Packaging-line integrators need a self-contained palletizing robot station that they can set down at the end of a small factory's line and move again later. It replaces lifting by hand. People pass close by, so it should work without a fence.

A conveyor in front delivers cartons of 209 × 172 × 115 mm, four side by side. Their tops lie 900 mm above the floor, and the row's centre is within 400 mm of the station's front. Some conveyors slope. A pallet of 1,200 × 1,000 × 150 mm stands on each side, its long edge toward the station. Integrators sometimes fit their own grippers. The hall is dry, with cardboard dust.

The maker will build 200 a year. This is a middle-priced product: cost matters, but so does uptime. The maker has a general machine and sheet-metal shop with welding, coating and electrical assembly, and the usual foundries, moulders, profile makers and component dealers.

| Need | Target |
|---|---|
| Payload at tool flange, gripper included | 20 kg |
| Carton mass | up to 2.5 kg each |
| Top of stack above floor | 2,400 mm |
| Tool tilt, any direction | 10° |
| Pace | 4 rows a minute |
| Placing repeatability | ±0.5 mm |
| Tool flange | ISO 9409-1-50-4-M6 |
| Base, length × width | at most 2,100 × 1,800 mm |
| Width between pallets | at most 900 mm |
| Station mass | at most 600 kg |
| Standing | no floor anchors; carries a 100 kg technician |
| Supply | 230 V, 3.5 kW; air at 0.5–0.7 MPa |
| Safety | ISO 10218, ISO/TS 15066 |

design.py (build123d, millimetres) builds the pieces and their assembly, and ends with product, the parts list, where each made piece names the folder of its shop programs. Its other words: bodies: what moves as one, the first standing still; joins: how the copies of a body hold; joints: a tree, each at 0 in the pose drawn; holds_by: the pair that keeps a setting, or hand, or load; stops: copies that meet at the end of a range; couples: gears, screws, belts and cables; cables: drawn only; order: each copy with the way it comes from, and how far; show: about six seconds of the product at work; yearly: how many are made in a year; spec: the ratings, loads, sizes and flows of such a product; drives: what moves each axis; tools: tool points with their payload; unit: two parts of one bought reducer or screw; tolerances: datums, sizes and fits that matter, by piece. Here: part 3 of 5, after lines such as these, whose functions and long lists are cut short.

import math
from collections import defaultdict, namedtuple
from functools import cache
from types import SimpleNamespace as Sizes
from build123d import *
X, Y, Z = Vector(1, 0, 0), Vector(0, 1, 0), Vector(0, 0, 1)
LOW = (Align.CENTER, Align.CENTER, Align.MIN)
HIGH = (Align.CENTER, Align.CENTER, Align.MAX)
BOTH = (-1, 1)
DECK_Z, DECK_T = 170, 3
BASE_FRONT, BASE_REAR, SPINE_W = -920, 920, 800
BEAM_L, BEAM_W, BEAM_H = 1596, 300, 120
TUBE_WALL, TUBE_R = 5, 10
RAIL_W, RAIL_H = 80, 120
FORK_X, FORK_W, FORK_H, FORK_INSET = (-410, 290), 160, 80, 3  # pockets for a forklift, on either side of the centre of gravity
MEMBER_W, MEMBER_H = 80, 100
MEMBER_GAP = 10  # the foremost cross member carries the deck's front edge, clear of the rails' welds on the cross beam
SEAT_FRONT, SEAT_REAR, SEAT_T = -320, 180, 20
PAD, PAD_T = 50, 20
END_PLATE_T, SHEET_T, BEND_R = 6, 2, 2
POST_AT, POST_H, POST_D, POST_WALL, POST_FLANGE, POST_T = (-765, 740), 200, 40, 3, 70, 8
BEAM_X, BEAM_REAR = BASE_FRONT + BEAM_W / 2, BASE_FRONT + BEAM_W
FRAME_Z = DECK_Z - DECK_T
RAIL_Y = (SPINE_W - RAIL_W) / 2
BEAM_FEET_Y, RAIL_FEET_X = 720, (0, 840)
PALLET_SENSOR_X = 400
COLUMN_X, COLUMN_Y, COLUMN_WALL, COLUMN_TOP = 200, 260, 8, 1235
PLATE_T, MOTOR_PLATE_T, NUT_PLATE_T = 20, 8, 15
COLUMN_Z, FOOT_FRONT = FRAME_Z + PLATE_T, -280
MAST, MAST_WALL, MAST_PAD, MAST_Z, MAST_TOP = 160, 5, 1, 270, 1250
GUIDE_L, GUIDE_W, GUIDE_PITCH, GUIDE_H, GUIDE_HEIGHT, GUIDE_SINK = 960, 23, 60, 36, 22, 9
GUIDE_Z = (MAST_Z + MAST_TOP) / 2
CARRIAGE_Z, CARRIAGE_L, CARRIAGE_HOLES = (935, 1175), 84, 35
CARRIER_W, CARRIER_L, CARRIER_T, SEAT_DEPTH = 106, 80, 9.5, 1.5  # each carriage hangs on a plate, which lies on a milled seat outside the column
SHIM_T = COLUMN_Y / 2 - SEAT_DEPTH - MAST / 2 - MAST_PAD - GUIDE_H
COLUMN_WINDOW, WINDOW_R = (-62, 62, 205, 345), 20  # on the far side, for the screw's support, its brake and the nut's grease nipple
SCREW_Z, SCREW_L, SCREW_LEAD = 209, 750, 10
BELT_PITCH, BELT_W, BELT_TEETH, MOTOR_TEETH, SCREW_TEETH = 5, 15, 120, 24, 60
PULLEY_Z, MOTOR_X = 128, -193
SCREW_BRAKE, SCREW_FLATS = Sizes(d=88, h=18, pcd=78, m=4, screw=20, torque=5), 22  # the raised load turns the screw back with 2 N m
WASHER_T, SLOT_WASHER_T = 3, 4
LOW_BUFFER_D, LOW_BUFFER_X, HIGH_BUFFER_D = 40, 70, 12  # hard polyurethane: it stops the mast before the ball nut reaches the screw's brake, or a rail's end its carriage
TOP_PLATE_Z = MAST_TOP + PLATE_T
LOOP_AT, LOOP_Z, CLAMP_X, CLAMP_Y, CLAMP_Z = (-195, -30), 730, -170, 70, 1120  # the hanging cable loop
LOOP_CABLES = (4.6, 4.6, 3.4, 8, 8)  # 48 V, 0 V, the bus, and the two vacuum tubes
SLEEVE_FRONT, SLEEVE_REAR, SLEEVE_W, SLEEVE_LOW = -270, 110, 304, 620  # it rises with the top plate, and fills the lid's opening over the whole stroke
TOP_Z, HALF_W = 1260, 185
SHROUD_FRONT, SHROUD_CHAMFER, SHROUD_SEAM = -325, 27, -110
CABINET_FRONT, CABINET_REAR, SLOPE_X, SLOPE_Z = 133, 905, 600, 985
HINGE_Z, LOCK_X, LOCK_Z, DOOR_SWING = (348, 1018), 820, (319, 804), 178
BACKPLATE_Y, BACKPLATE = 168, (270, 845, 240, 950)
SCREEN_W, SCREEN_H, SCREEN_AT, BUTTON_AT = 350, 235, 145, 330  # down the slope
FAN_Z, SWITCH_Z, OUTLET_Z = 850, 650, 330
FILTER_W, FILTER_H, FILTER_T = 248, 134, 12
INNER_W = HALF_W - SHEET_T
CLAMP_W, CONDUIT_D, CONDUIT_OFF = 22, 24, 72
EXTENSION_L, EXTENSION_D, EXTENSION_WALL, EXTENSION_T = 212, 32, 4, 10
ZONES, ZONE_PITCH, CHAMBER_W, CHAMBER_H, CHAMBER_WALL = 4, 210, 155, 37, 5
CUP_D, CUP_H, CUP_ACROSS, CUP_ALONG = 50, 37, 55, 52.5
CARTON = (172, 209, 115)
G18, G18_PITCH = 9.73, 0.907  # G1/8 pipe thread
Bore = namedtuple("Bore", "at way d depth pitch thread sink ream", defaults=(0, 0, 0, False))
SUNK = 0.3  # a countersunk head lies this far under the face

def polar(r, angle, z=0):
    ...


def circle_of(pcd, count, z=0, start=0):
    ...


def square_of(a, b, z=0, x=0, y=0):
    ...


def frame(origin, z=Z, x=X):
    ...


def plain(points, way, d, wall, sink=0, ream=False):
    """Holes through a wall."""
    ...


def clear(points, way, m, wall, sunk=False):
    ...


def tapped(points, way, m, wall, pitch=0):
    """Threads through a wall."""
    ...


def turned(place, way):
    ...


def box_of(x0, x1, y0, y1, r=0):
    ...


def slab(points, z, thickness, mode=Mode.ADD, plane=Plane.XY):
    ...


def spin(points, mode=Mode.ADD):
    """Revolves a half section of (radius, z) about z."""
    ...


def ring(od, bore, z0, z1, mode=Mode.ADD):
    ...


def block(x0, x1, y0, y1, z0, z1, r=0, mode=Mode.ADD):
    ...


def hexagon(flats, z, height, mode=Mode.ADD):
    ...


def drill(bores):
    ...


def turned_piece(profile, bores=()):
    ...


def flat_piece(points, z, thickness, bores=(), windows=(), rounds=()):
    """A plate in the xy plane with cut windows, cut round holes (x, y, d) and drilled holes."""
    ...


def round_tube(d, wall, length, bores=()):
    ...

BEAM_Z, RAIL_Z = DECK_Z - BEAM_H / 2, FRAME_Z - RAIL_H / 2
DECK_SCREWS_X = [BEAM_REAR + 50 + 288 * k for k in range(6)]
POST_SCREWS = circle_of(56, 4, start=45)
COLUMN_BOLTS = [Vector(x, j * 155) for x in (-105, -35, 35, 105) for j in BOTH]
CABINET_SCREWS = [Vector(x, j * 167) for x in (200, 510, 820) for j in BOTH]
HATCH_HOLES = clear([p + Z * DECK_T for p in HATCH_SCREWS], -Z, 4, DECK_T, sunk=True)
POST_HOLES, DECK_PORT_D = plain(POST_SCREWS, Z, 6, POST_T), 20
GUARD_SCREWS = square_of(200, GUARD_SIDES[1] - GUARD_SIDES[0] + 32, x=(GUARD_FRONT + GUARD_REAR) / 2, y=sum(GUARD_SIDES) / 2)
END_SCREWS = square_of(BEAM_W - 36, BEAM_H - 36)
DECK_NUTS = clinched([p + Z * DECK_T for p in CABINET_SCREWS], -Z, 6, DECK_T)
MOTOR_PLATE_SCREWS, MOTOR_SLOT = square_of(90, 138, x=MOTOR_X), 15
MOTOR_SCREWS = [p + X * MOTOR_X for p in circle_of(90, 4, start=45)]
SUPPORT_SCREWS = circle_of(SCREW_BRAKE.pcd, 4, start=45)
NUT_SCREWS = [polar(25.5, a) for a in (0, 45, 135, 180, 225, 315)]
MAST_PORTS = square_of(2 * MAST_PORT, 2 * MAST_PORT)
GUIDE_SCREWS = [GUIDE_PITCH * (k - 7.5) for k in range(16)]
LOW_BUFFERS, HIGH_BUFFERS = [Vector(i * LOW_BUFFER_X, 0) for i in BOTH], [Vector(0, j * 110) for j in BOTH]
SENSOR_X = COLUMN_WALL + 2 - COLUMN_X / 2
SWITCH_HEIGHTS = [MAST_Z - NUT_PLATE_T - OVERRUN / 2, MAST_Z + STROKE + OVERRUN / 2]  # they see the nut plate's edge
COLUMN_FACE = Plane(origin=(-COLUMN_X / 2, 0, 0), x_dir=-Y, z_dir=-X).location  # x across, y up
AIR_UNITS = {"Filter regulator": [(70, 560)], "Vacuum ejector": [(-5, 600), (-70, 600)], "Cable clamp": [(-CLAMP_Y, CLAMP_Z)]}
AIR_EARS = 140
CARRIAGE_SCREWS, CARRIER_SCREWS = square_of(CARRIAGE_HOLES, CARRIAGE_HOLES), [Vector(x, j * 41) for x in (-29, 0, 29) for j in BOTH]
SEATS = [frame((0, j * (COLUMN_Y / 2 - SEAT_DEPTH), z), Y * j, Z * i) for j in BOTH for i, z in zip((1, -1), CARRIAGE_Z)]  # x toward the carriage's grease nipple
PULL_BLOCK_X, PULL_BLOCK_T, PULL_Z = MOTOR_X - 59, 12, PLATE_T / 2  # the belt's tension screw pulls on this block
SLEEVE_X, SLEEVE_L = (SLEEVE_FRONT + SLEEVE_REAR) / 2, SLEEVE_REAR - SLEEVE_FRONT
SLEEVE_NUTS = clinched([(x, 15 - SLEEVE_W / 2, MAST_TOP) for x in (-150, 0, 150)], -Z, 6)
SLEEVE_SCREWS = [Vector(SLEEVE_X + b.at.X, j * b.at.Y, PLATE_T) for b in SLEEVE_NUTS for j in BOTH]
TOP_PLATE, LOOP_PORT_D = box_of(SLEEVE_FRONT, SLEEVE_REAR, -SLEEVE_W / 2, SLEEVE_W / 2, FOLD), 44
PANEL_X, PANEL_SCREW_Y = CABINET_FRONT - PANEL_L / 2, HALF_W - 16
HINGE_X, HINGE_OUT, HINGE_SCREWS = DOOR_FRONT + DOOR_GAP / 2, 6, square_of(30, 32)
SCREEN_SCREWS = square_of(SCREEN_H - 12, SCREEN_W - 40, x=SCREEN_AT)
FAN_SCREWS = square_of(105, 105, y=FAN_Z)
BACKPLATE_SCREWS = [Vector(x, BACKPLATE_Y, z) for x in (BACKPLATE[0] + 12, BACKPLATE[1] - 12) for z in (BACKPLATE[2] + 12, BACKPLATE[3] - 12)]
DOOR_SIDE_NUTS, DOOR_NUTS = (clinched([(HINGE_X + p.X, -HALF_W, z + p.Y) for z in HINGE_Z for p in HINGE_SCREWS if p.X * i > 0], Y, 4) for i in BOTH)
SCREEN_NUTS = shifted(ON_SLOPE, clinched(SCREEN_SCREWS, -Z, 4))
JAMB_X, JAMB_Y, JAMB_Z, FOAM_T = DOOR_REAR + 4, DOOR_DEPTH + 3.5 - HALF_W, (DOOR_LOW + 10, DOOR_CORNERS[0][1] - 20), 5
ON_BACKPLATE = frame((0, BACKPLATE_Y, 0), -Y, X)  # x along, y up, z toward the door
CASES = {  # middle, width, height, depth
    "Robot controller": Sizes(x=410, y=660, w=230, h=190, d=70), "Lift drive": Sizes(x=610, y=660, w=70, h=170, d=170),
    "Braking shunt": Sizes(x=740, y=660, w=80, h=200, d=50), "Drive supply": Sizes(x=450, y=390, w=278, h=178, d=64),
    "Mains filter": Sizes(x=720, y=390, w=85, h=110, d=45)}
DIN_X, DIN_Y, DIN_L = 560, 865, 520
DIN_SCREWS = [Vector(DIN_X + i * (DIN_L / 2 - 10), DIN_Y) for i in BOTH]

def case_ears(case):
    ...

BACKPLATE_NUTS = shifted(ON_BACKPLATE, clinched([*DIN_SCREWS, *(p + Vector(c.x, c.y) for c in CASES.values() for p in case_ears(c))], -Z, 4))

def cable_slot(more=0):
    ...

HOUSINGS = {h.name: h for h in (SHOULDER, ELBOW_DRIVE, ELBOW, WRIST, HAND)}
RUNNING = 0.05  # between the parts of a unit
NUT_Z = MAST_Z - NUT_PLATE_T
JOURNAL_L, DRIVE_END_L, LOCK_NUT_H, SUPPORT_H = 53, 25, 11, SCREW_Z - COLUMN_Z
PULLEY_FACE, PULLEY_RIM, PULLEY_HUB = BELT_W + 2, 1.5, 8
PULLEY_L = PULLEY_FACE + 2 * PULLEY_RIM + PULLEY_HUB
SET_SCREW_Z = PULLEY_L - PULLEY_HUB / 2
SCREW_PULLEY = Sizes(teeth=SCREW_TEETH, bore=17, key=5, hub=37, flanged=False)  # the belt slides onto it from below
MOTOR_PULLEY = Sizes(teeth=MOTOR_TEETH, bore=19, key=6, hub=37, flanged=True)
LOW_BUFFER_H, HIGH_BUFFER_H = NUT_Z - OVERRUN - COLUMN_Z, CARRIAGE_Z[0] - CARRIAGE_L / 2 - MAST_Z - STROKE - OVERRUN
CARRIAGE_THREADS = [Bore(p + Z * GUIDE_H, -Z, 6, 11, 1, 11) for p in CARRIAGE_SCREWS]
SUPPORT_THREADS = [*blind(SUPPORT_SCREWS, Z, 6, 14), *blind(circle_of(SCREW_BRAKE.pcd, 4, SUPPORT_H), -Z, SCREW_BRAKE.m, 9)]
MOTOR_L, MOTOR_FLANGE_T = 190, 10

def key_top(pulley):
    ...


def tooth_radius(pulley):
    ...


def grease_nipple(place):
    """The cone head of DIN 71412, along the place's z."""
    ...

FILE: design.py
def make_pulley(p):
    r, face = tooth_radius(p), PULLEY_RIM + PULLEY_FACE
    with BuildPart() as pulley:
        spin([(p.bore / 2, 0), (r, 0), (r, face + PULLEY_RIM), (p.hub / 2, face + PULLEY_RIM), (p.hub / 2, PULLEY_L), (p.bore / 2, PULLEY_L)])
        with PolarLocations(r - 0.5, p.teeth):
            Cylinder(1.6, face + PULLEY_RIM, align=LOW, mode=Mode.SUBTRACT)
        for z in (0, face) * p.flanged:
            ring(2 * r + 6, p.bore + 8, z, z + PULLEY_RIM)
        block(0, key_top(p) + 0.3, -p.key / 2, p.key / 2, 0, PULLEY_L, mode=Mode.SUBTRACT)
        drill(plain([(p.hub / 2, 0, SET_SCREW_Z)], -X, 5, p.hub / 2 - key_top(p)))
    return pulley.part


def make_timing_belt():
    big, small = tooth_radius(SCREW_PULLEY), tooth_radius(MOTOR_PULLEY)
    lean = math.degrees(math.acos((big - small) / MOTOR_X))
    with BuildPart() as belt:
        for back, mode in ((1.7, Mode.ADD), (0, Mode.SUBTRACT)):
            with BuildSketch():
                with BuildLine():
                    a = ThreePointArc(polar(big + back, -lean), (big + back, 0), polar(big + back, lean))
                    b = ThreePointArc(X * MOTOR_X + polar(small + back, lean), (MOTOR_X - small - back, 0), X * MOTOR_X + polar(small + back, -lean))
                    Line(a @ 1, b @ 0)
                    Line(b @ 1, a @ 0)
                make_face()
            extrude(amount=BELT_W, dir=Z, mode=mode)
    return belt.part


def make_lift_motor():
    with BuildPart() as motor:
        block(-40, 40, -40, 40, 0, MOTOR_L, 6)
        with Locations((0, 0, MOTOR_FLANGE_T)), PolarLocations(49, 4, 45):
            Box(20, 40, MOTOR_L, align=LOW, mode=Mode.SUBTRACT)
        Cylinder(35, 3, align=HIGH)
        for z in (110, 165):  # power and encoder sockets
            block(-14, 14, 40, 54, z - 12, z + 12, 3)
        spin([(0, -3), (9.5 + RUNNING, -3), (9.5 + RUNNING, 10 - RUNNING), (20 + RUNNING, 10 - RUNNING), (20 + RUNNING, 100 + RUNNING), (0, 100 + RUNNING)], Mode.SUBTRACT)
        drill(clear(circle_of(90, 4, start=45), Z, 6, MOTOR_FLANGE_T))
    return motor.part


def make_lift_motor_shaft():
    with BuildPart() as shaft:
        spin([(0, -40), (9, -40), (9.5, -39.5), (9.5, 10), (20, 10), (20, 100), (0, 100)])
        block(0, key_top(MOTOR_PULLEY), -3, 3, -38, -10)
    return shaft.part


def guide_section(gap):
    side = GUIDE_W / 2 + gap
    half = [(side, 0), (side, 7 + gap), (side - 3, 10 + gap), (side - 3, 13 - gap), (side, 16 - gap), (side, GUIDE_HEIGHT + gap)]
    return [*half, *((-x, y) for x, y in half[::-1])]


def make_guide_rail():
    with BuildPart() as rail:
        slab(guide_section(0), -GUIDE_L / 2, GUIDE_L, plane=Plane.YZ)
        with Locations([(s, 0, GUIDE_HEIGHT) for s in GUIDE_SCREWS]):
            CounterBoreHole(3.5, 5.5, GUIDE_SINK)
    return rail.part


def make_guide_carriage():
    with BuildPart() as carriage:
        block(-CARRIAGE_L / 2, CARRIAGE_L / 2, -24, 24, 5.5, GUIDE_H - 1)
        block(-29, 29, -24, 24, 5.5, GUIDE_H)
        slab(guide_section(RUNNING), -CARRIAGE_L / 2, CARRIAGE_L, Mode.SUBTRACT, Plane.YZ)
        drill(CARRIAGE_THREADS)
        block(CARRIAGE_L / 2, CARRIAGE_L / 2 + 11, -4, 4, GUIDE_H - 11, GUIDE_H - 3)
        grease_nipple(Pos(CARRIAGE_L / 2 + 7, 0, GUIDE_H - 7))
    return carriage.part


def make_buffer(d, height, m):
    return turned_piece([(0, -10), (m / 2, -10), (m / 2, 0), (d / 2, 0), (d / 2, height, 2), (0, height)])


def make_barrel_sensor(d, length, collar=0):
    face = [(0, collar), (d / 2 + 3, collar), (d / 2 + 3, 0)] if collar else [(0, 0)]
    return turned_piece([*face, (d / 2, 0), (d / 2, -length), (d / 2 - 2, -length), (d / 2 - 2, -length - 8), (0, -length - 8)])


def air_unit(width, depth):
    with BuildPart() as unit:
        block(-width / 2, width / 2, -AIR_EARS / 2 - 8, AIR_EARS / 2 + 8, 0, 3, 3)
        drill(clear([(0, j * AIR_EARS / 2, 0) for j in BOTH], Z, 4, 3))
        block(-width / 2, width / 2, -10, 30, 3, depth, 3)
    return unit.part


def make_filter_regulator():
    with BuildPart() as unit:
        add(air_unit(40, 44))
        for d, y0, y1 in ((34, -58, -10), (28, 30, 58)):  # bowl and knob
            with Locations(Plane.XZ.offset(-y1) * Pos(0, 26)):
                Cylinder(d / 2, y1 - y0, align=LOW)
    return unit.part


def make_vacuum_ejector():
    with BuildPart() as unit:
        add(air_unit(30, 44))
        block(-15, 15, -55, 55, 3, 32, 2)
    return unit.part


def make_cable_clamp():
    reach = -CLAMP_X - COLUMN_X / 2
    with BuildPart() as clamp:
        add(air_unit(30, 10))
        block(-28, 28, -10, 10, 3, reach + 12, 3)
        block(-22, 22, -10, 10, reach - 4.2, reach + 4.2, mode=Mode.SUBTRACT)
    return clamp.part


# ---------------------------------------------------------------- bought: base and cabinet
FOOT_BASE_H, FOOT_STUD = 18, 60
Device = namedtuple("Device", "head shank length")  # on a panel: the outside's half section, and the threaded body behind
DEVICES = {
    "Signal lamp": Device([(25, 0), (25, 16), (23, 16), (23, 48, 20), (0, 48)], 22, 25),
    "Confirm button": Device([(15, 0), (15, 12), (12, 12), (12, 22, 2), (0, 22)], 22, 40),
    "Push button": Device([(15, 0), (15, 9, 1), (12, 9), (12, 11, 1), (0, 11)], 22, 40),
    "Emergency stop button": Device([(30, 0), (30, 2), (14, 2), (14, 20), (20, 22), (20, 34, 8), (0, 34)], 22, 45),
    "Main switch": Device([(32, 0), (32, 8, 2), (22, 8), (20, 30, 4), (0, 30)], 22, 45),
    "Sensor socket": Device([(9.5, 0), (9.5, 2.5), (8, 2.5), (8, 10), (6, 10), (6, 4), (0, 4)], 16, 12),
    "Mains inlet": Device([(15, 0), (15, 4), (11, 4), (11, 14), (0, 14)], 22, 18),
    "Arm socket": Device([(15, 0), (15, 4), (11.5, 4), (11.5, 14), (0, 14)], 24, 12),
    "Air inlet": Device([(10.5, 0), (10.5, 6), (8, 6), (8, 16), (0, 16)], 16, 18),
    "Conduit gland": Device([(17, 0), (17, 6), (15, 6), (15, 14), (0, 14)], 25, 12)}
DEVICES["Spare socket"] = DEVICES["Safety socket"] = DEVICES["Sensor socket"]
PLUG_L = 45  # of the mains plug and the arm's
NOSE_THREADS = {"Mains inlet": (4, 14), "Sensor socket": (2.5, 10)}  # those that carry a plug
DIN_DEVICES = {  # middle, width, height, depth
    "Circuit breaker": [Sizes(x=775, w=36, h=85, d=70)], "Contactor": [Sizes(x=720, w=45, h=80, d=90)], "Arm contactor": [Sizes(x=670, w=45, h=90, d=110)],
    "Safety controller": [Sizes(x=615, w=45, h=100, d=115)],
    "Control supply": [Sizes(x=555, w=55, h=125, d=115)], "Input and output module": [Sizes(x=485, w=70, h=100, d=70)], "Terminal strip": [Sizes(x=402, w=85, h=55, d=50)],
    "Arm circuit breaker": [Sizes(x=337, w=36, h=85, d=70)]}
HINGE_LEAF, HINGE_H, HINGE_T = 25, 50, 4
LOCK_GRIP, CAM_L = HALF_W + JAMB_Y + SHEET_T, 45


def make_levelling_foot():  # on their rubber pads the six resist 2800 N m of yaw, more than J1 or its brake gives
    with BuildPart() as foot:
        spin([(0, 0), (38, 0), (38, 3), (40, 3), (40, 7, 2), (16, 12), (8, 12), (8, FOOT_BASE_H + FOOT_STUD), (0, FOOT_BASE_H + FOOT_STUD)])
        hexagon(22, 12, FOOT_BASE_H - 12)
    return foot.part


def make_earth_stud():
    with BuildPart() as earth:
        spin([(0, 0), (9, 0), (9, 6), (7, 6), (7, 14), (3, 14), (3, 22), (0, 22)])
        hexagon(10, 14, 5)
    return earth.part


def make_tube_plug():  # its ribs are 1 larger all round, and drawn folded as they sit
    inset = lambda by: box_of(by - RAIL_W / 2, RAIL_W / 2 - by, by - RAIL_H / 2, RAIL_H / 2 - by, max(2, TUBE_R - by))
    with BuildPart() as plug:
        slab(inset(0), 0, 5)
        slab(inset(TUBE_WALL + 3), -18, 18)
        for z in (-6, -11, -16):
            slab(inset(TUBE_WALL - 0.04), z, 1.2)
        slab(inset(TUBE_WALL + 5.5), -18, 20, Mode.SUBTRACT)
    return plug.part


def make_grommet():  # it is pushed in from above
    r, bore, od = DECK_PORT_D / 2, DECK_PORT_D / 2 - 2.5, DECK_PORT_D / 2 + 2.5
    return turned_piece([(bore, -DECK_T - 4), (r - 0.8, -DECK_T - 4), (r + 0.7, -DECK_T), (r, -DECK_T), (r, 0), (od, 0), (od, 2, 0.8), (bore, 2)])


def make_edge_guard():
    with BuildPart() as guard:
        slab(cable_slot(3.5), CABINET_FRONT - 1.5, SHEET_T + 3, plane=Plane.YZ)
        slab(cable_slot(4), CABINET_FRONT, SHEET_T, Mode.SUBTRACT, Plane.YZ)
        slab(cable_slot(), CABINET_FRONT, SHEET_T, plane=Plane.YZ)
        slab(cable_slot(-1.5), CABINET_FRONT - 1.5, SHEET_T + 3, Mode.SUBTRACT, Plane.YZ)
    return guard.part


def loop_lane(wire):
    return polar(12, 72 * wire + 180)


def make_cable_insert():  # grips the loop's cables in the top plate; its lips hold it there
    r = LOOP_PORT_D / 2
    bores = [Bore(loop_lane(wire) + Z * 3, -Z, d, PLATE_T + 6) for wire, d in enumerate(LOOP_CABLES)]
    return turned_piece([(0, -PLATE_T - 3), (r, -PLATE_T - 3), (r + 2, -PLATE_T), (r, -PLATE_T), (r, 0), (r + 3, 0), (r + 3, 3), (0, 3)], bores)


def make_panel_device(name):
    device = DEVICES[name]
    with BuildPart() as part:
        spin([(0, -device.length), (device.shank / 2, -device.length), (device.shank / 2, 0), *device.head])
        if name in ("Conduit gland", "Air inlet"):
            Hole(device.shank / 2 - 3)
    return part.part


def make_plug(nose, length):
    """Screws onto a socket's nose, whose end lies on z = 0."""
    r = nose / 2
    return turned_piece([(0, 0), (r, 0), (r, -6), (r + 2, -6), (r + 2, 6), (r, 6), (r - 1, length - 8), (r - 3, length), (0, length)])


def make_touch_screen():
    with BuildPart() as screen:
        block(-SCREEN_H / 2, SCREEN_H / 2, -SCREEN_W / 2, SCREEN_W / 2, 0, 6, 6)
        block(22 - SCREEN_H / 2, SCREEN_H / 2 - 22, 22 - SCREEN_W / 2, SCREEN_W / 2 - 22, 5, 6, mode=Mode.SUBTRACT)
        block(14 - SCREEN_H / 2, SCREEN_H / 2 - 14, 14 - SCREEN_W / 2, SCREEN_W / 2 - 14, -40, 0, 3)
        drill(clear([p - X * SCREEN_AT for p in SCREEN_SCREWS], Z, 4, 6))
    return screen.part


def make_fan():
    with BuildPart() as fan:
        block(-60, 60, -60, 60, 0, 25, 6)
        ring(116, 44, 0, 25, Mode.SUBTRACT)
        Box(118, 5, 3, align=LOW, rotation=(0, 0, 45))
        with Locations((0, 0, 14)), PolarLocations(38, 7):
            Box(36, 26, 1.5, rotation=(35, 0, 0))
        drill(clear([p - Y * FAN_Z for p in FAN_SCREWS], Z, 4, 25))
    return fan.part


def make_air_filter():  # covers the slots and the fan's screws; its grille snaps off to change the mat
    w, h = FILTER_W / 2, FILTER_H / 2
    with BuildPart() as unit:
        block(-w, w, -h, h, 0, FILTER_T, 6)
        block(6 - w, w - 6, 6 - h, h - 6, 0, 5, 3, Mode.SUBTRACT)
        for k in range(-4, 5):
            block(-100, 100, 11 * k - 3, 11 * k + 3, 10, FILTER_T, mode=Mode.SUBTRACT)
    return unit.part


def make_case(name):
    c = CASES[name]
    with BuildPart() as case:
        block(-c.w / 2, c.w / 2, -c.h / 2 - 16, c.h / 2 + 16, 0, 2, 3)
        drill(clear(case_ears(c), Z, 4, 2))
        block(-c.w / 2, c.w / 2, -c.h / 2, c.h / 2, 0, c.d, 3)
        with Locations((0, 0, c.d)), GridLocations(12, 0, int(c.w / 12) - 2, 1):  # cooling slots
            Box(5, 0.6 * c.h, 6, mode=Mode.SUBTRACT)
    return case.part


def make_din_rail():  # EN 60715, 35 x 7.5
    half = [(13.5, 0), (13.5, 6.5), (17.5, 6.5), (17.5, 7.5), (12.5, 7.5), (12.5, 1)]
    with BuildPart() as rail:
        slab([*half, *((-y, z) for y, z in half[::-1])], -DIN_L / 2, DIN_L, plane=Plane.YZ)
        drill(clear([(p.X - DIN_X, 0, 0) for p in DIN_SCREWS], Z, 4, 1))
    return rail.part


def make_din_device(name):
    c = DIN_DEVICES[name][0]
    half = [(17.5, 7.5), (17.5, 6.5), (16, 6.5), (16, 3), (c.h / 2, 3), (c.h / 2, c.d - 16), (22, c.d - 16), (22, c.d)]
    with BuildPart() as device:
        slab([*half, *((-y, z) for y, z in half[::-1])], -c.w / 2, c.w, plane=Plane.YZ)
        with Locations((0, 0, c.d - 16)), GridLocations(10, c.h / 2 + 22, int(c.w / 10), 2):  # terminal screws
            Cylinder(2, 8, mode=Mode.SUBTRACT)
    return device.part


def make_weld_boss():
    return round_tube(16, 5, INNER_W - BACKPLATE_Y - SHEET_T)


def make_hinge_leaf(moving):
    """The pin stands on z; the leaves lie on the sheet at y = HINGE_OUT."""
    i, knuckle = 1 if moving else -1, HINGE_H / 4
    with BuildPart() as leaf:
        block(*sorted((i * 5.5, i * HINGE_LEAF)), HINGE_OUT - HINGE_T, HINGE_OUT, -HINGE_H / 2, HINGE_H / 2)
        for z0, z1 in [(RUNNING - knuckle, knuckle - RUNNING)] if moving else [(-2 * knuckle, -knuckle), (knuckle, 2 * knuckle)]:
            ring(10, 0, z0, z1)
            block(*sorted((0, i * 6)), HINGE_OUT - HINGE_T, HINGE_OUT - 1.5, z0, z1)
        Cylinder(2.5 + RUNNING * moving, HINGE_H, mode=Mode.SUBTRACT if moving else Mode.ADD)
        drill(clear([(p.X, HINGE_OUT, p.Y) for p in HINGE_SCREWS if p.X * i > 0], -Y, 4, HINGE_T))
    return leaf.part


def make_lock_barrel():
    return turned_piece([(6.5 + RUNNING, 0.2 - LOCK_GRIP), (9.5, 0.2 - LOCK_GRIP), (9.5, 0), (14, 0), (14, 3), (11, 6), (7.5 + RUNNING, 6), (7.5 + RUNNING, 2), (6.5 + RUNNING, 2)])


def make_lock_plug():
    with BuildPart() as plug:
        spin([(0, -LOCK_GRIP), (6.5, -LOCK_GRIP), (6.5, 2 + RUNNING), (7.5, 2 + RUNNING), (7.5, 6), (0, 6)])
        block(-4, 4, -4, 4, -LOCK_GRIP - 3, -LOCK_GRIP)
        block(-0.75, 0.75, -4, 4, -6, 6, mode=Mode.SUBTRACT)
    return plug.part


def make_lock_cam():
    return flat_piece(box_of(-9, CAM_L, -8, 8, 6), -LOCK_GRIP - 2, 2, windows=[box_of(-4, 4, -4, 4)])


# ---------------------------------------------------------------- bought: on the arm and the gripper
CLAMP_T, END_CLAMP_Z, END_CLAMP_ANGLE, END_CLAMP_OFF = 0.8, -96, -35, 37
BRANCH_OUTLETS = square_of(13, 13)
END_CLAMP_THREADS = tapped([(0.5, j * 23, 0) for j in BOTH], X, 4, 10)


def make_band_clamp(d, lug_angle, holder=False):
    """holder: with an eye for the conduit, toward -y."""
    with BuildPart() as clamp:
        with Locations(Rot(0, 0, lug_angle) * Pos(d / 2 + 6, 0)):
            with Locations((0, -11), (0, 11)):
                Cylinder(6.5, CLAMP_W)
            Cylinder(3, 48, rotation=(90, 0, 0))
        if holder:
            block(-6, 6, -CONDUIT_OFF, 0, -CLAMP_W / 2, CLAMP_W / 2)
            with Locations((0, -CONDUIT_OFF)):
                Cylinder(CONDUIT_D / 2 + 4, CLAMP_W)
                Cylinder(CONDUIT_D / 2 + 0.2, CLAMP_W, mode=Mode.SUBTRACT)
        Cylinder(d / 2 + CLAMP_T, CLAMP_W)
        Cylinder(d / 2, CLAMP_W, mode=Mode.SUBTRACT)
    return clamp.part


def make_conduit_end(holder):
    """The two halves of the clamp on the extension."""
    with BuildPart() as clamp:
        Cylinder(EXTENSION_D / 2 + 4, 12)
        block(-6.5, 10.5, -27.5, 27.5, -6, 6, 2)
        split(bisect_by=Plane.YZ.offset(0.5 if holder else -0.5), keep=Keep.TOP if holder else Keep.BOTTOM)
        if holder:
            block(10, END_CLAMP_OFF, -9, 9, -6, 6)
            with Locations((END_CLAMP_OFF, 0, -12)):
                Cylinder(CONDUIT_D / 2 + 5, 44)
                Cylinder(CONDUIT_D / 2 + 0.2, 44, mode=Mode.SUBTRACT)
        Cylinder(EXTENSION_D / 2, 14, mode=Mode.SUBTRACT)
        drill(END_CLAMP_THREADS if holder else clear([b.at for b in END_CLAMP_THREADS], -X, 4, 7))
    return clamp.part


def make_suction_cup():
    # A flow valve in its nipple shuts when no carton covers it, so that the others keep their vacuum; its ball isn't drawn
    r = CUP_D / 2
    return turned_piece([(2.5, 8), (G18 / 2, 8), (G18 / 2, 0), (11, 0), (11, -16, 3), (r - 2, -27, 2), (r - 6, -32, 1), (r, 1 - CUP_H), (r, -CUP_H),
                         (r - 2, -CUP_H), (r - 10, -32), (r - 7, -27), (2.5, -15)])


def make_push_in_fitting():  # G1/8, tube of 8; a key of 5 reaches its inner hexagon through the beam
    with BuildPart() as fitting:
        hexagon(13, 0, 16)
        spin([(0, -6), (G18 / 2, -6), (G18 / 2, 0), (6.4, 0), (6.4, 23), (5.5, 23), (5.5, 25), (7, 25), (7, 27), (0, 27)])
        spin([(0, -6), (2.5, -6), (2.5, 10), (4.05, 10), (4.05, 27), (0, 27)], Mode.SUBTRACT)
        hexagon(5.05, -6, 16, Mode.SUBTRACT)
    return fitting.part


def make_branch_fitting():  # one tube of 8 into four
    with BuildPart() as fitting:
        with Locations(BRANCH_OUTLETS):
            Cylinder(7.5, 18, align=LOW)
        spin([(0, 8), (10, 8), (10, 20), (7, 24), (7, 38), (0, 38)])
        with Locations(BRANCH_OUTLETS):
            Cylinder(4, 15, align=LOW, mode=Mode.SUBTRACT)
        spin([(0, 12), (8, 12), (8, 16), (4, 20), (4, 38), (0, 38)], Mode.SUBTRACT)
    return fitting.part


def make_chamber_plug():  # M5
    with BuildPart() as plug:
        hexagon(10, 0, 4)
        Cylinder(2.5, CHAMBER_WALL, align=HIGH)
    return plug.part


def make_carton():
    with BuildPart() as carton:
        Box(*CARTON, align=HIGH)
    return carton.part


# ---------------------------------------------------------------- the list of pieces and their copies
PIECES, PLACES, BODIES, JOINS = {}, defaultdict(list), defaultdict(list, frame=[]), []
SCREW_KINDS = {"Socket screw": "ISO4762", "Button screw": "ISO7380", "Countersunk screw": "ISO10642", "Set screw": "ISO4026"}
BLACK, GREY, WHITE = "#1e1f21 paint", "#8c8c88 paint", "#e9e9e6 paint"


def xyz(v):
    return [round(c, 4) for c in Vector(v)]


def spot(place, *point):
    return (place * Pos(*point)).position


def aim(at, z):
    return Plane(origin=at, z_dir=z).location


def made(material, finish, *names):
    for name in names:
        PIECES[name] = {"folder": name.lower().replace(" ", "_"), "material": material, "finish": finish}


def bought(name, what, material, finish, grams, threads=(), **more):
    PIECES[name] = {"bought": what, "material": material, "finish": finish, "grams": grams, **({"threads": list(threads)} if threads else {}), **more}


def thread(male, d, pitch, start, end):
    return {"male": male, "d": d, "pitch": pitch, "from": xyz(start), "to": xyz(end)}


def female(bores):
    return [thread(False, b.d, b.pitch, b.at, b.at + b.way * b.thread) for b in bores]


def stud(d, pitch, z0, z1):
    return [thread(True, d, pitch, Z * z0, Z * z1)]


def put(name, body, *places):
    """Adds copies of a piece to a body, and gives their names."""
    names = [f"{name}-{len(PLACES[name]) + k + 1}" for k in range(len(places))]
    PLACES[name] += places
    BODIES[body] += names
    return names


def laid(part, name):
    return [place * part for place in PLACES[name]]


def join(how, a, b):
    JOINS.extend([one, other, how] for one in a for other in b)
    return a


def step(copies, way=None, travel=0):
    return {"put": copies, **({"from": xyz(way), "travel": round(travel)} if way else {})}


def group(name, steps, way=None, travel=0):
    """Built aside, then put in as one."""
    return [{"group": name, "steps": steps}, step(["@" + name], way, travel)]


def fasten(body, kind, m, length, place, points, way, locked=True):
    """Screws whose heads bear on the points, driven along `way`; gives their step. Those of covers and boards aren't locked."""
    name, way = f"{kind} M{m}x{length}" + " with thread lock" * locked, turned(place, way)
    PIECES[name] = {"bought": f"{SCREW_KINDS[kind]} M{m}x{length}"}
    under = way * SUNK * (kind == "Countersunk screw")
    return step(put(name, body, *(aim(spot(place, p) + under, -way) for p in points)), -way, length + 2)


def fasten_cover(body, kind, m, length, place, points, way):
    return fasten(body, kind, m, length, place, points, way, locked=False)


def clinch(sheet, body, place, bores, m=4):
    """Presses nuts into a sheet's far face; gives their steps."""
    nuts = lambda b: put(f"Clinch nut M{m}", body, aim(spot(place, b.at + b.way * b.depth), turned(place, b.way)))
    return [step(join("press", nuts(b), sheet), turned(place, b.way), 5) for b in bores]


def earth(where, sheet):
    """Welds on the earth stud of a piece."""
    body, at, way = EARTH[where]
    return step(join("weld", put("Earth stud", body, aim(at, way)), sheet), way, 5)


def by_way_of(first, *waypoints, then=None):
    """The copies of a step one by one: after its first move each passes the waypoints, or makes the moves then(its place)."""
    steps = []
    for copy in first["put"]:
        name, k = copy.rsplit("-", 1)
        move, at = Vector(first["from"]) * first["travel"], PLACES[name][int(k) - 1].position
        stations = [at, at + move, *map(Vector, waypoints)]
        moves = [*(b - a for a, b in zip(stations, stations[1:])), *(way.normalized() * 100 for way in (then(at) if then else ()))]
        steps.append({"put": [copy], "path": [xyz(m) for m in moves]})
    return steps


def fasten_each(body, m, length, place, bores):
    return [fasten(body, "Countersunk screw", m, length, place, [b.at], b.way) for b in bores]


def outward(place):
    """Square to the z axis of a place, away from it."""
    return lambda at: [at - spot(place, 0, 0, spot(place.inverse(), at).Z)]


HERE = Location()
DOORWAY_IN = [(550, -60, 700), (550, -400, 700)]
EARTH_Z = 390

EARTH = {  # body, place and direction of each stud
    "deck": ("frame", Vector(250, 90, DECK_Z), Z), "cabinet": ("frame", Vector(200, INNER_W, EARTH_Z), -Y), "door": ("door", Vector(310, -INNER_W, 420), Y),
    "column": ("frame", Vector(-60, COLUMN_Y / 2, EARTH_Z), Y), "shroud": ("frame", Vector(SHROUD_FRONT + SHEET_T, 0, EARTH_Z), X),
    "near panel": ("frame", Vector(PANEL_X, -INNER_W, EARTH_Z), Y), "far panel": ("frame", Vector(PANEL_X, INNER_W, EARTH_Z), -Y)}
made("mild steel S235", BLACK, "Cross beam", "Spine rail", "Cross member", "Fork pocket", "Column seat", "Foot pad", "End plate", "End cover", "Deck", "Belt hatch", "Column", "Column foot", "Motor plate", "Tension block", "Nut plate")
made("mild steel S235", "blackened steel", "Carriage plate", "Carriage shim")
made("mild steel S235", "#b4b6b5 paint", "Top plate")
made("steel DC01", BLACK, "Belt guard", "Cable hood")
made("steel DC01", GREY, "Front shroud", "Lid", "Side panel", "Door side", "Far side", "Cabinet hood", "Bulkhead", "Door jamb", "Door", "Plinth", "Service cover")
made("galvanised steel DX51D", "zinc steel", "Backplate")
made("aluminium 5052-H32", GREY, "Sleeve half")
made("aluminium 6063-T6", "aluminium", "Mast", "Gripper beam")
made("aluminium 6061-T6", "aluminium", "Post tube", "Post flange", "Extension tube", "Extension flange", "Cup plate", "Beam end")
made("aluminium A356", WHITE, "Foot", *HOUSINGS)
made("PC-ABS", "#e9e9e6 plastic", "Large cap", "Medium cap", "Elbow cap", "Small cap")
made("silicone", "#dcdcda rubber", "Large seam band", "Elbow seam band", "Medium seam band", "Small seam band")
made("aluminium 6061-T6", "#26272a paint", "Upper arm tube", "Forearm tube", "Upper elbow flange", "Lower elbow flange", "Wrist flange")
made("aluminium 6061-T6", WHITE, "Shoulder flange")
made("aluminium 7075-T6", "aluminium", "Tool flange")
made("aluminium 6061-T6", "#1b1c1e anodised", "Vacuum chamber")
made("rubber EPDM", "black rubber", "Lid lip")
made("aluminium 5052-H32", "aluminium", "Heat plate")
made("FR4", "green", "Large drive board", "Medium drive board", "Small drive board")
PIECES.update({name: {"bought": what} for name, what in (
    ("Foot nut", "ISO4035 M16"), ("Foot dowel", "ISO2338 8x30"), ("Tool dowel", "ISO2338 6x16"), ("Column washer", "ISO7089 M16"),
    ("Sensor nut", "ISO4035 M12x1"), ("Fan nut", "ISO10511 M4"), ("Clinch nut M4", "CLINCH M4"), ("Clinch nut M6", "CLINCH M6"))})
for d in (16, 18, 19, 22, 25):
    bought(f"Panel nut M{d}", f"panel nut M{d} x 1", "brass", "nickel", round(d * d / 90, 1), [thread(False, d, 1, Z * 0, Z * 3)])


def panel_nuts(d, body, place, points, wall=SHEET_T):
    return step(put(f"Panel nut M{d}", body, *(place * Pos(p) * Pos(0, 0, -wall - 3) for p in points)), turned(place, -Z), 50)


def on_panel(name, what, finish, grams, body, place, points, wall=SHEET_T, waypoints=()):
    """A device that goes into a hole from outside, and its nut."""
    d = DEVICES[name]
    nose = stud(d.shank, 1, *NOSE_THREADS[name]) if name in NOSE_THREADS else []
    bought(name, what, "brass" if finish == "nickel" else "plastic", finish, grams, stud(d.shank, 1, 0, -d.length) + nose)
    nuts = panel_nuts(d.shank, body, place, points, wall)
    return [step(put(name, body, *(place * Pos(p) for p in points)), turned(place, Z), d.length + 2), *(by_way_of(nuts, *waypoints) if waypoints else [nuts])]


# ---------------------------------------------------------------- building the base
def build_base():
    bought("Levelling foot", "levelling foot M16 x 60, base 80, bonded anti-slip rubber pad, 1500 kg", "steel", "zinc steel", 420, stud(16, 2, FOOT_BASE_H, FOOT_BASE_H + FOOT_STUD))
    bought("Tube plug", "ribbed tube plug 120 x 80, for a wall of 4 to 6", "polyethylene", "black plastic", 60)
    bought("Pallet sensor", "photoelectric sensor M18, 24 V 0.5 W", "brass", "nickel", 70, stud(18, 1, 0, -RAIL_W - 6))
    bought("Earth stud", "earth weld boss 18 with stud M6, ring lugs, lock washer and nut", "mild steel", "copper", 24)
    bought("Deck grommet", f"push-in grommet with a barbed lip, hole {DECK_PORT_D}, sheet {DECK_T}", "rubber", "black rubber", 1.7)
    beam = put("Cross beam", "frame", Pos(BEAM_X, 0, BEAM_Z))
    rails = join("weld", put("Spine rail", "frame", *(Pos(0, j * RAIL_Y, RAIL_Z) for j in BOTH)), beam)
    seat_z, rail_low = FRAME_Z - SEAT_T, FRAME_Z - RAIL_H
    places = [(SEAT_FRONT + MEMBER_W / 2, seat_z), (SEAT_REAR - MEMBER_W / 2, seat_z), (BASE_REAR - MEMBER_W / 2, FRAME_Z), (BEAM_REAR + MEMBER_GAP + MEMBER_W / 2, FRAME_Z)]
    members = join("weld", put("Cross member", "frame", *(Pos(x, 0, z - MEMBER_H / 2) for x, z in places)), rails)
    seat = join("weld", put("Column seat", "frame", Pos(0, 0, seat_z)), rails + members[:2])
    pockets = join("weld", put("Fork pocket", "frame", *(Pos(x, 0, RAIL_Z) for x in FORK_X)), rails)
    feet = [*((Vector(BEAM_X, j * BEAM_FEET_Y, DECK_Z - BEAM_H), beam) for j in BOTH), *((Vector(x, j * RAIL_Y, rail_low), [rail]) for j, rail in zip(BOTH, rails) for x in RAIL_FEET_X)]
    pads = [name for at, tube in feet for name in join("weld", put("Foot pad", "frame", Pos(at - Z * PAD_T)), tube)]
    steps = [step(beam), step(rails, X, 20), step(members, Z, 150), step(seat, Z, 30), step(pockets, Y, SPINE_W + 10), step(pads, -Z, 15),
             step(put("Belt guard", "frame", HERE), -Z, 10), fasten_cover("frame", "Button screw", 5, 10, HERE, [p + Z * (seat_z - SHEET_T) for p in GUARD_SCREWS], Z)]
    for j in BOTH:
        end, sensor = frame((BEAM_X, j * BEAM_L / 2, BEAM_Z), Y * j), aim((PALLET_SENSOR_X, j * SPINE_W / 2, RAIL_Z), Y * j)
        steps += [step(join("weld", put("End plate", "frame", end * Pos(0, 0, -END_PLATE_T)), beam), Y * j, 10), step(put("End cover", "frame", end), Y * j, 10),
                  fasten_cover("frame", "Button screw", 6, 10, end, [p + Z * SHEET_T for p in END_SCREWS], -Z),
                  step(put("Pallet sensor", "frame", sensor), Y * j, 100), panel_nuts(18, "frame", sensor, [(0, 0)], RAIL_W)]
    on_frame = Pos(0, 0, FRAME_Z)
    deck = put("Deck", "frame", on_frame)
    post = Pos(*POST_AT, DECK_Z)
    flanges = put("Post flange", "frame", post, post * Pos(0, 0, POST_H - POST_T))
    tube = join("weld", put("Post tube", "frame", post * Pos(0, 0, POST_T)), flanges)
    return [
        *steps, step(put("Foot nut", "frame", *(Pos(at - Z * (PAD_T + 8)) for at, _ in feet)), -Z, 10),
        step(put("Levelling foot", "frame", *(Pos(at.X, at.Y, 0) for at, _ in feet)), -Z, 70),
        step([name for j, rail in zip(BOTH, rails) for name in join("press", put("Tube plug", "frame", frame((BASE_REAR, j * RAIL_Y, RAIL_Z), X, Y)), [rail])], X, 25),
        *group("deck", [step(deck), *clinch(deck, "frame", on_frame, DECK_NUTS, 6), earth("deck", deck)], Z, 20),
        fasten_cover("frame", "Button screw", 5, 10, HERE, [(x, j * RAIL_Y, DECK_Z) for x in DECK_SCREWS_X for j in BOTH], -Z),
        step(join("snap", put("Deck grommet", "frame", Pos(PALLET_SENSOR_X, 0, DECK_Z)), deck), Z, 10),
        step(put("Belt hatch", "frame", on_frame), Z, 10), fasten_cover("frame", "Countersunk screw", 4, 10, on_frame, [b.at for b in HATCH_HOLES], -Z),
        *group("post", [step(flanges[:1]), step(tube, Z, 10), step(flanges[1:], Z, 10)], Z, 20),
        *by_way_of(fasten("frame", "Socket screw", 5, 16, post, [p + Z * POST_T for p in POST_SCREWS], -Z), then=outward(post))]


# ---------------------------------------------------------------- building the lift
def build_lift():
    screw_set, guide_set = f"ball screw and nut 25 x {SCREW_LEAD}, thread {SCREW_L} long, with grease nipple, 29 kN", f"profile rail and carriage 25, low, with grease nipple, {GUIDE_L} long, 26.5 kN"
    support_set, motor_set = "fixed support unit for ball screw, round tapped flange, angular contact bearings, bore 20", "servo motor 80 mm, 230 V 1 kW, 3.2 N m, 3000 rpm, with brake and absolute encoder"
    bought("Ball screw", screw_set, "bearing steel", "bright steel", 2850, stud(20, 1, -JOURNAL_L, 15 - JOURNAL_L))
    bought("Ball nut", screw_set, "bearing steel", "grey steel", 572)
    bought("Screw support", support_set, "steel", "blackened steel", 1400, female(SUPPORT_THREADS))
    brake_set = f"spring-applied brake {SCREW_BRAKE.torque} N m, 24 V, hollow, {SCREW_BRAKE.d} x {SCREW_BRAKE.h}"
    bought("Screw brake", brake_set, "mild steel S235", "zinc steel", 560)
    bought("Screw brake disc", brake_set, "steel with linings", "black linings", 60)
    bought("Support bearing", support_set, "bearing steel", "ground steel", 200)
    bought("Parallel key", "parallel key 5 x 5 x 20, square ends", "steel", "bright steel", 3.9)
    bought("Washer", "heavy washer DIN 7349 M6", "steel", "zinc steel", 4.6)
    bought("Slot washer", "clamping washer DIN 6340 M8", "steel", "blackened steel", 11)
    bought("Lock nut", "lock nut M20 x 1", "steel", "blackened steel", 30, [thread(False, 20, 1, Z * 0, Z * LOCK_NUT_H)])
    bought("Lift motor", motor_set, "aluminium, steel and copper", "black paint", 3200)
    bought("Lift motor shaft", motor_set, "steel", "bright steel", 900)
    for name, p, grams in (("Screw pulley", SCREW_PULLEY, 380), ("Motor pulley", MOTOR_PULLEY, 60)):
        bought(name, f"timing pulley HTD 5M, {p.teeth} teeth, {BELT_W} mm belt, bore {p.bore}, {'with' if p.flanged else 'no'} flanges", "aluminium 6061", "aluminium", grams, [thread(False, 5, 0.8, (p.hub / 2, 0, SET_SCREW_Z), (key_top(p) + 0.3, 0, SET_SCREW_Z))])
    bought("Timing belt", f"timing belt HTD 5M, {BELT_W} wide, endless, {BELT_TEETH * BELT_PITCH} long, {BELT_TEETH} teeth", "rubber", "black rubber", 31, flexible=True)
    bought("Guide rail", guide_set, "bearing steel", "ground steel", 3080)
    bought("Guide carriage", guide_set, "bearing steel", "ground steel", 450, female(CARRIAGE_THREADS))
    bought("Lower buffer", f"polyurethane buffer {LOW_BUFFER_D} x {LOW_BUFFER_H}, 95 Shore A, stud M8", "polyurethane rubber", "black rubber", 115, stud(8, 1.25, 0, -10))
    bought("Upper buffer", f"polyurethane buffer {HIGH_BUFFER_D} x {HIGH_BUFFER_H:g}, 95 Shore A, stud M4", "polyurethane rubber", "black rubber", 5, stud(4, 0.7, 0, -10))
    bought("Limit sensor", "inductive proximity switch M12, 24 V 0.3 W", "brass", "nickel", 30, stud(12, 1, 0, -40))
    bought("Filter regulator", "filter regulator G1/4 with shut-off valve and double outlet, 10 bar", "aluminium and plastic", "#5b6068 plastic", 260)
    bought("Vacuum ejector", "multistage vacuum ejector with latching suction valve, blow-off valve and vacuum switch, 24 V 2 W", "aluminium and plastic", "#2f5f9e plastic", 320)
    bought("Cable clamp", "cable strain relief clamp, 5 ways", "polyamide", "black plastic", 60)
    bought("Cable insert", f"slit rubber cable insert {LOOP_PORT_D}, 5 ways", "rubber", "black rubber", 40)
    plate = put("Column foot", "frame", Pos(0, 0, FRAME_Z))
    column = join("weld", put("Column", "frame", HERE), plate)
    on_foot, under, nut, motor = Pos(0, 0, COLUMN_Z), Pos(0, 0, FRAME_Z - MOTOR_PLATE_T), Pos(0, 0, NUT_Z), Pos(MOTOR_X, 0, FRAME_Z)

    mast = [step(put("Mast", "mast", Pos(0, 0, MAST_Z))), step(put("Nut plate", "mast", nut), -Z, 10), fasten("mast", "Countersunk screw", 12, 35, nut, MAST_PORTS, Z),
            step(put("Upper buffer", "mast", *(Pos(p + Z * MAST_Z) for p in HIGH_BUFFERS)), Z, 12)]
    for j in BOTH:
        rail = frame((0, j * (MAST / 2 + MAST_PAD), GUIDE_Z), Y * j, Z)
        carriages = [seat * Pos(0, 0, -SHIM_T - GUIDE_H) for seat in SEATS if seat.position.Y * j > 0]
        blocks = put("Guide carriage", "frame", *carriages)
        mast.append(step(put("Guide rail", "mast", rail) + blocks, Y * j, 30))
        for hidden in (False, True):  # the carriages are pushed off the screws under them
            holes = [(s, 0, GUIDE_HEIGHT - GUIDE_SINK) for s in GUIDE_SCREWS if any(abs(GUIDE_Z + s - z) < CARRIAGE_L / 2 + 6 for z in CARRIAGE_Z) == hidden]
            mast.append({**fasten("mast", "Socket screw", 6, 25, rail, holes, -Z), **({"aside": dict.fromkeys(blocks, [0, 0, -120])} if hidden else {})})
    mast += [step(put("Ball screw", "ball screw", Pos(0, 0, SCREW_Z)) + put("Ball nut", "mast", nut), -Z, SCREW_L), fasten("mast", "Socket screw", 6, 25, nut, [p - Z * 12 for p in NUT_SCREWS], Z)]

    hung = []  # the carriages are fixed with the mast held plumb; the support's screws are tightened last, with the nut run down
    for seat in SEATS:
        out = turned(seat, Z)
        hung += [step(put("Carriage shim", "frame", seat * Pos(0, 0, -SHIM_T)), out, 20), step(put("Carriage plate", "frame", seat), out, 10),
                 *(fasten("frame", "Socket screw", m, length, seat, [p + Z * CARRIER_T for p in points], -Z) for m, length, points in ((6, 30, CARRIAGE_SCREWS), (8, 16, CARRIER_SCREWS)))]
    hung += [step(put("Washer", "frame", *(Pos(p + Z * (FRAME_Z - WASHER_T)) for p in SUPPORT_SCREWS)), -Z, 15),
             fasten("frame", "Socket screw", 6, 35, HERE, [p + Z * (FRAME_Z - WASHER_T) for p in SUPPORT_SCREWS], Z)]
    on_support, window = Pos(0, 0, SCREW_Z), (0, COLUMN_Y, COLUMN_WINDOW[2] + 35)
    support = [step(put("Screw support", "frame", on_foot) + put("Support bearing", "ball screw", on_foot)),
               step(put("Screw brake", "frame", on_support) + put("Screw brake disc", "ball screw", on_support), Z, 10),
               fasten("frame", "Socket screw", SCREW_BRAKE.m, SCREW_BRAKE.screw, on_support, circle_of(SCREW_BRAKE.pcd, 4, SCREW_BRAKE.h - SCREW_BRAKE.m), -Z)]

    motor_plate = put("Motor plate", "frame", under)
    pull_block = join("weld", put("Tension block", "frame", frame((PULL_BLOCK_X, 0, FRAME_Z), X, Y)), motor_plate)
    drive = [*group("motor plate", [step(motor_plate), step(pull_block, Z, 10)], -Z, 30), step(put("Slot washer", "frame", *(on_foot * Pos(p) for p in MOTOR_PLATE_SCREWS)), Z, 5),
             fasten("frame", "Socket screw", 8, 35, on_foot, [p + Z * SLOT_WASHER_T for p in MOTOR_PLATE_SCREWS], -Z),
             step(put("Lift motor", "frame", motor) + put("Lift motor shaft", "lift motor", motor), Z, 70), fasten("frame", "Socket screw", 6, 16, HERE, [p + Z * (FRAME_Z + MOTOR_FLANGE_T) for p in MOTOR_SCREWS], -Z),
             step(put("Lock nut", "ball screw", Pos(0, 0, SCREW_Z - JOURNAL_L)), -Z, 45),
             {"put": join("press", put("Parallel key", "ball screw", Pos(0, 0, SCREW_Z)), ["Ball screw-1"]), "path": [[5, 0, 0], [0, 0, -40]]}]
    for name, p, body, x in (("Screw pulley", SCREW_PULLEY, "ball screw", 0), ("Motor pulley", MOTOR_PULLEY, "lift motor", MOTOR_X)):
        drive += [step(put(name, body, Pos(x, 0, PULLEY_Z)), -Z, 35), fasten(body, "Set screw", 5, 6, Pos(x, 0, PULLEY_Z), [(key_top(p) + 6, 0, SET_SCREW_Z)], -X)]
    drive.append({"put": put("Timing belt", "frame", Pos(0, 0, PULLEY_Z + PULLEY_RIM + 1)), "in_place": "wound"})  # endless: laid on while the motor is pushed in
    drive.append(fasten("frame", "Socket screw", 6, 40, HERE, [(FOOT_FRONT, 0, FRAME_Z + PULL_Z)], X))

    air = [(name, COLUMN_FACE * Pos(*at)) for name, spots in AIR_UNITS.items() for at in spots]
    steps = [
        step(plate), step(column, Z, 20), earth("column", column),
        *by_way_of(step(put("Lower buffer", "frame", *(on_foot * Pos(p) for p in LOW_BUFFERS)), Z, window[2] - COLUMN_Z), (0, 0, window[2]), window),
        {"group": "screw support", "steps": support}, {"put": ["@screw support"], "path": [[0, 0, window[2] - COLUMN_Z], [0, COLUMN_Y, 0]]},
        *group("mast", mast, Z, COLUMN_TOP), *hung, *drive,
        step(put("Limit sensor", "frame", *(aim((SENSOR_X, -90, z), X) for z in SWITCH_HEIGHTS)), -X, 15),
        step(put("Sensor nut", "frame", *(aim((-COLUMN_X / 2, -90, z), -X) for z in SWITCH_HEIGHTS)), -X, 45),
        step([copy for name, place in air for copy in put(name, "frame", place)], -X, 10),
        fasten("frame", "Socket screw", 4, 10, HERE, [spot(place, 0, j * AIR_EARS / 2, 3) for _, place in air for j in BOTH], X)]
    return [*group("lift", steps, Z, 60), step(put("Column washer", "frame", *(on_foot * Pos(p) for p in COLUMN_BOLTS)), Z, 10),
            fasten("frame", "Socket screw", 16, 40, on_foot, [p + Z * WASHER_T for p in COLUMN_BOLTS], -Z)]


def build_sleeve():
    """Top plate and sleeve are let down through the lid, onto the mast."""
    top, halves, steps = Pos(0, 0, MAST_TOP), [], []
    for j, name in zip(BOTH, ("near sleeve", "far sleeve")):
        place = Pos(SLEEVE_X, 0, 0) * Rot(0, 0, 90 + 90 * j)
        half = join("weld", put("Sleeve half", "mast", place), halves)
        steps += group(name, [step(half), *clinch(half, "mast", place, SLEEVE_NUTS, 6)], *((Y, 20) if halves else ()))
        halves = half
    plate = put("Top plate", "mast", top)
    steps += [step(plate, Z, 10), fasten("mast", "Countersunk screw", 6, 30, top, SLEEVE_SCREWS, -Z),
              {"put": join("press", put("Cable insert", "mast", Pos(*LOOP_AT, TOP_PLATE_Z)), plate), "in_place": "opened"}]
    return [*group("sleeve", steps, Z, TOP_PLATE_Z - SLEEVE_LOW + 10), fasten("mast", "Countersunk screw", 12, 40, top, [p + Z * PLATE_T for p in MAST_PORTS], -Z)]


# ---------------------------------------------------------------- building the cabinet and the shroud
ON_FRONT = frame((SHROUD_FRONT, 0, 0), -X, Y)
ON_ROOF = Pos(0, 0, TOP_Z)
HINGE_AT = Vector(HINGE_X, -HALF_W - HINGE_OUT, 0)
LOCKS = {name: frame((LOCK_X, -HALF_W, z), -Y, Z) for name, z in zip(("lower lock", "upper lock"), LOCK_Z)}


def local(place, points):
    return [spot(place.inverse(), p) for p in points]


def build_electrics():
    for name, what, finish, grams in (
            ("Robot controller", "fanless robot controller with CAN bus and Ethernet, 24 V 40 W", "#3a3d42 paint", 2600), ("Lift drive", "servo drive 230 V 1 kW with safe torque off and safe brake output", "black plastic", 1600),
            ("Braking shunt", "shunt regulator with resistor, 48 V 200 W", "aluminium", 1100), ("Drive supply", "enclosed power supply with its own fans, 230 V to 48 V 3000 W", "zinc steel", 4000),
            ("Mains filter", "mains filter 230 V 20 A", "zinc steel", 600), ("Circuit breaker", "circuit breaker, two-pole, 230 V 20 A", "#dededa plastic", 250),
            ("Arm circuit breaker", "DC circuit breaker, two-pole, 48 V 50 A", "#dededa plastic", 250), ("Arm contactor", "safety contactor 48 V DC 63 A, coil 24 V 6 W", "#8d9196 plastic", 620),
            ("Contactor", "safety contactor 230 V 25 A, coil 24 V 5 W", "#8d9196 plastic", 520), ("Safety controller", "safety controller, three two-channel inputs, timed relay outputs, 24 V 4 W", "#e3c21a plastic", 350),
            ("Control supply", "rail power supply, 230 V to 24 V 240 W", "aluminium", 1000), ("Input and output module", "digital input and output module, 16 + 16, 24 V 3 W", "#8d9196 plastic", 220),
            ("Terminal strip", "rail terminal strip, 14 ways, with earth terminals and fuse terminals of 4 A and 1 A", "#8d9196 plastic", 240)):
        bought(name, what, "sheet metal and electronics" if name in CASES else "plastic and copper", finish, grams)
    bought("Mounting rail", f"top hat rail 35 x 7.5, {DIN_L} long", "steel", "zinc steel", 180)
    plate, rail = put("Backplate", "frame", HERE), put("Mounting rail", "frame", ON_BACKPLATE * Pos(DIN_X, DIN_Y))
    devices = [copy for name, cases in DIN_DEVICES.items() for copy in put(name, "frame", *(ON_BACKPLATE * Pos(c.x, DIN_Y) for c in cases))]
    join("snap", devices, rail)
    return [step(plate), *clinch(plate, "frame", HERE, BACKPLATE_NUTS), step(rail, -Y, 10), fasten("frame", "Button screw", 4, 8, ON_BACKPLATE, [p + Z for p in DIN_SCREWS], -Z), step(devices, -Y, 15),
            step([copy for name, c in CASES.items() for copy in put(name, "frame", ON_BACKPLATE * Pos(c.x, c.y))], -Y, 10),
            fasten("frame", "Button screw", 4, 8, ON_BACKPLATE, [p + Vector(c.x, c.y, 2) for c in CASES.values() for p in case_ears(c)], -Z)]


def build_cabinet():
    boss_l = INNER_W - BACKPLATE_Y - SHEET_T
    bought("Weld boss", f"weld boss M6, 16 x {boss_l}", "mild steel", GREY, 17, [thread(False, 6, 1, Z * 0, Z * boss_l)])
    bought("Door gasket", f"self-adhesive foam strip 12 x {FOAM_T}", "foam", "black rubber", 8)
    bought("Touch screen", "touch screen 15 inch with Ethernet, 24 V 15 W", "aluminium and glass", "#17181a plastic", 3200)
    bought("Edge guard", f"rubber edge guard, U-section for {SHEET_T} mm sheet", "rubber", "black rubber", 8)
    bought("Fan", "fan 120 x 25, 24 V 3 W, blowing into the cabinet", "plastic", "black plastic", 170)
    bought("Air filter", f"self-adhesive air filter {FILTER_W} x {FILTER_H} x {FILTER_T}, with snap-off grille and dust mat", "plastic and polyester mat", "black plastic", 120)
    far, hood = put("Far side", "frame", HERE), put("Cabinet hood", "frame", HERE)
    near, bulkhead = put("Door side", "frame", HERE), put("Bulkhead", "frame", HERE)
    join("weld", hood + bulkhead, far + near)
    join("weld", bulkhead, hood)
    jamb = join("weld", put("Door jamb", "frame", HERE), near)
    bosses = join("weld", put("Weld boss", "frame", *(aim(p + Y * SHEET_T, Y) for p in BACKPLATE_SCREWS)), far)
    shell = [step(far), step(bosses, -Y, 10), earth("cabinet", far), *group("hood", [step(hood), *clinch(hood, "frame", HERE, SCREEN_NUTS)], -Y, 10), step(bulkhead, -X, 10),
             *group("door side", [step(near), *clinch(near, "frame", HERE, DOOR_SIDE_NUTS), step(jamb, Y, 20)], -Y, 40),
             {"put": put("Edge guard", "frame", HERE), "in_place": "opened"}]  # a strip, pushed onto the slot's edge
    return [*group("cabinet", shell, Z, 20), *by_way_of(fasten("frame", "Socket screw", 6, 10, HERE, [p + Z * (DECK_Z + SHEET_T) for p in CABINET_SCREWS], -Z), *DOORWAY_IN),
            step(join("glue", put("Door gasket", "frame", HERE), jamb), -Y, 30)]
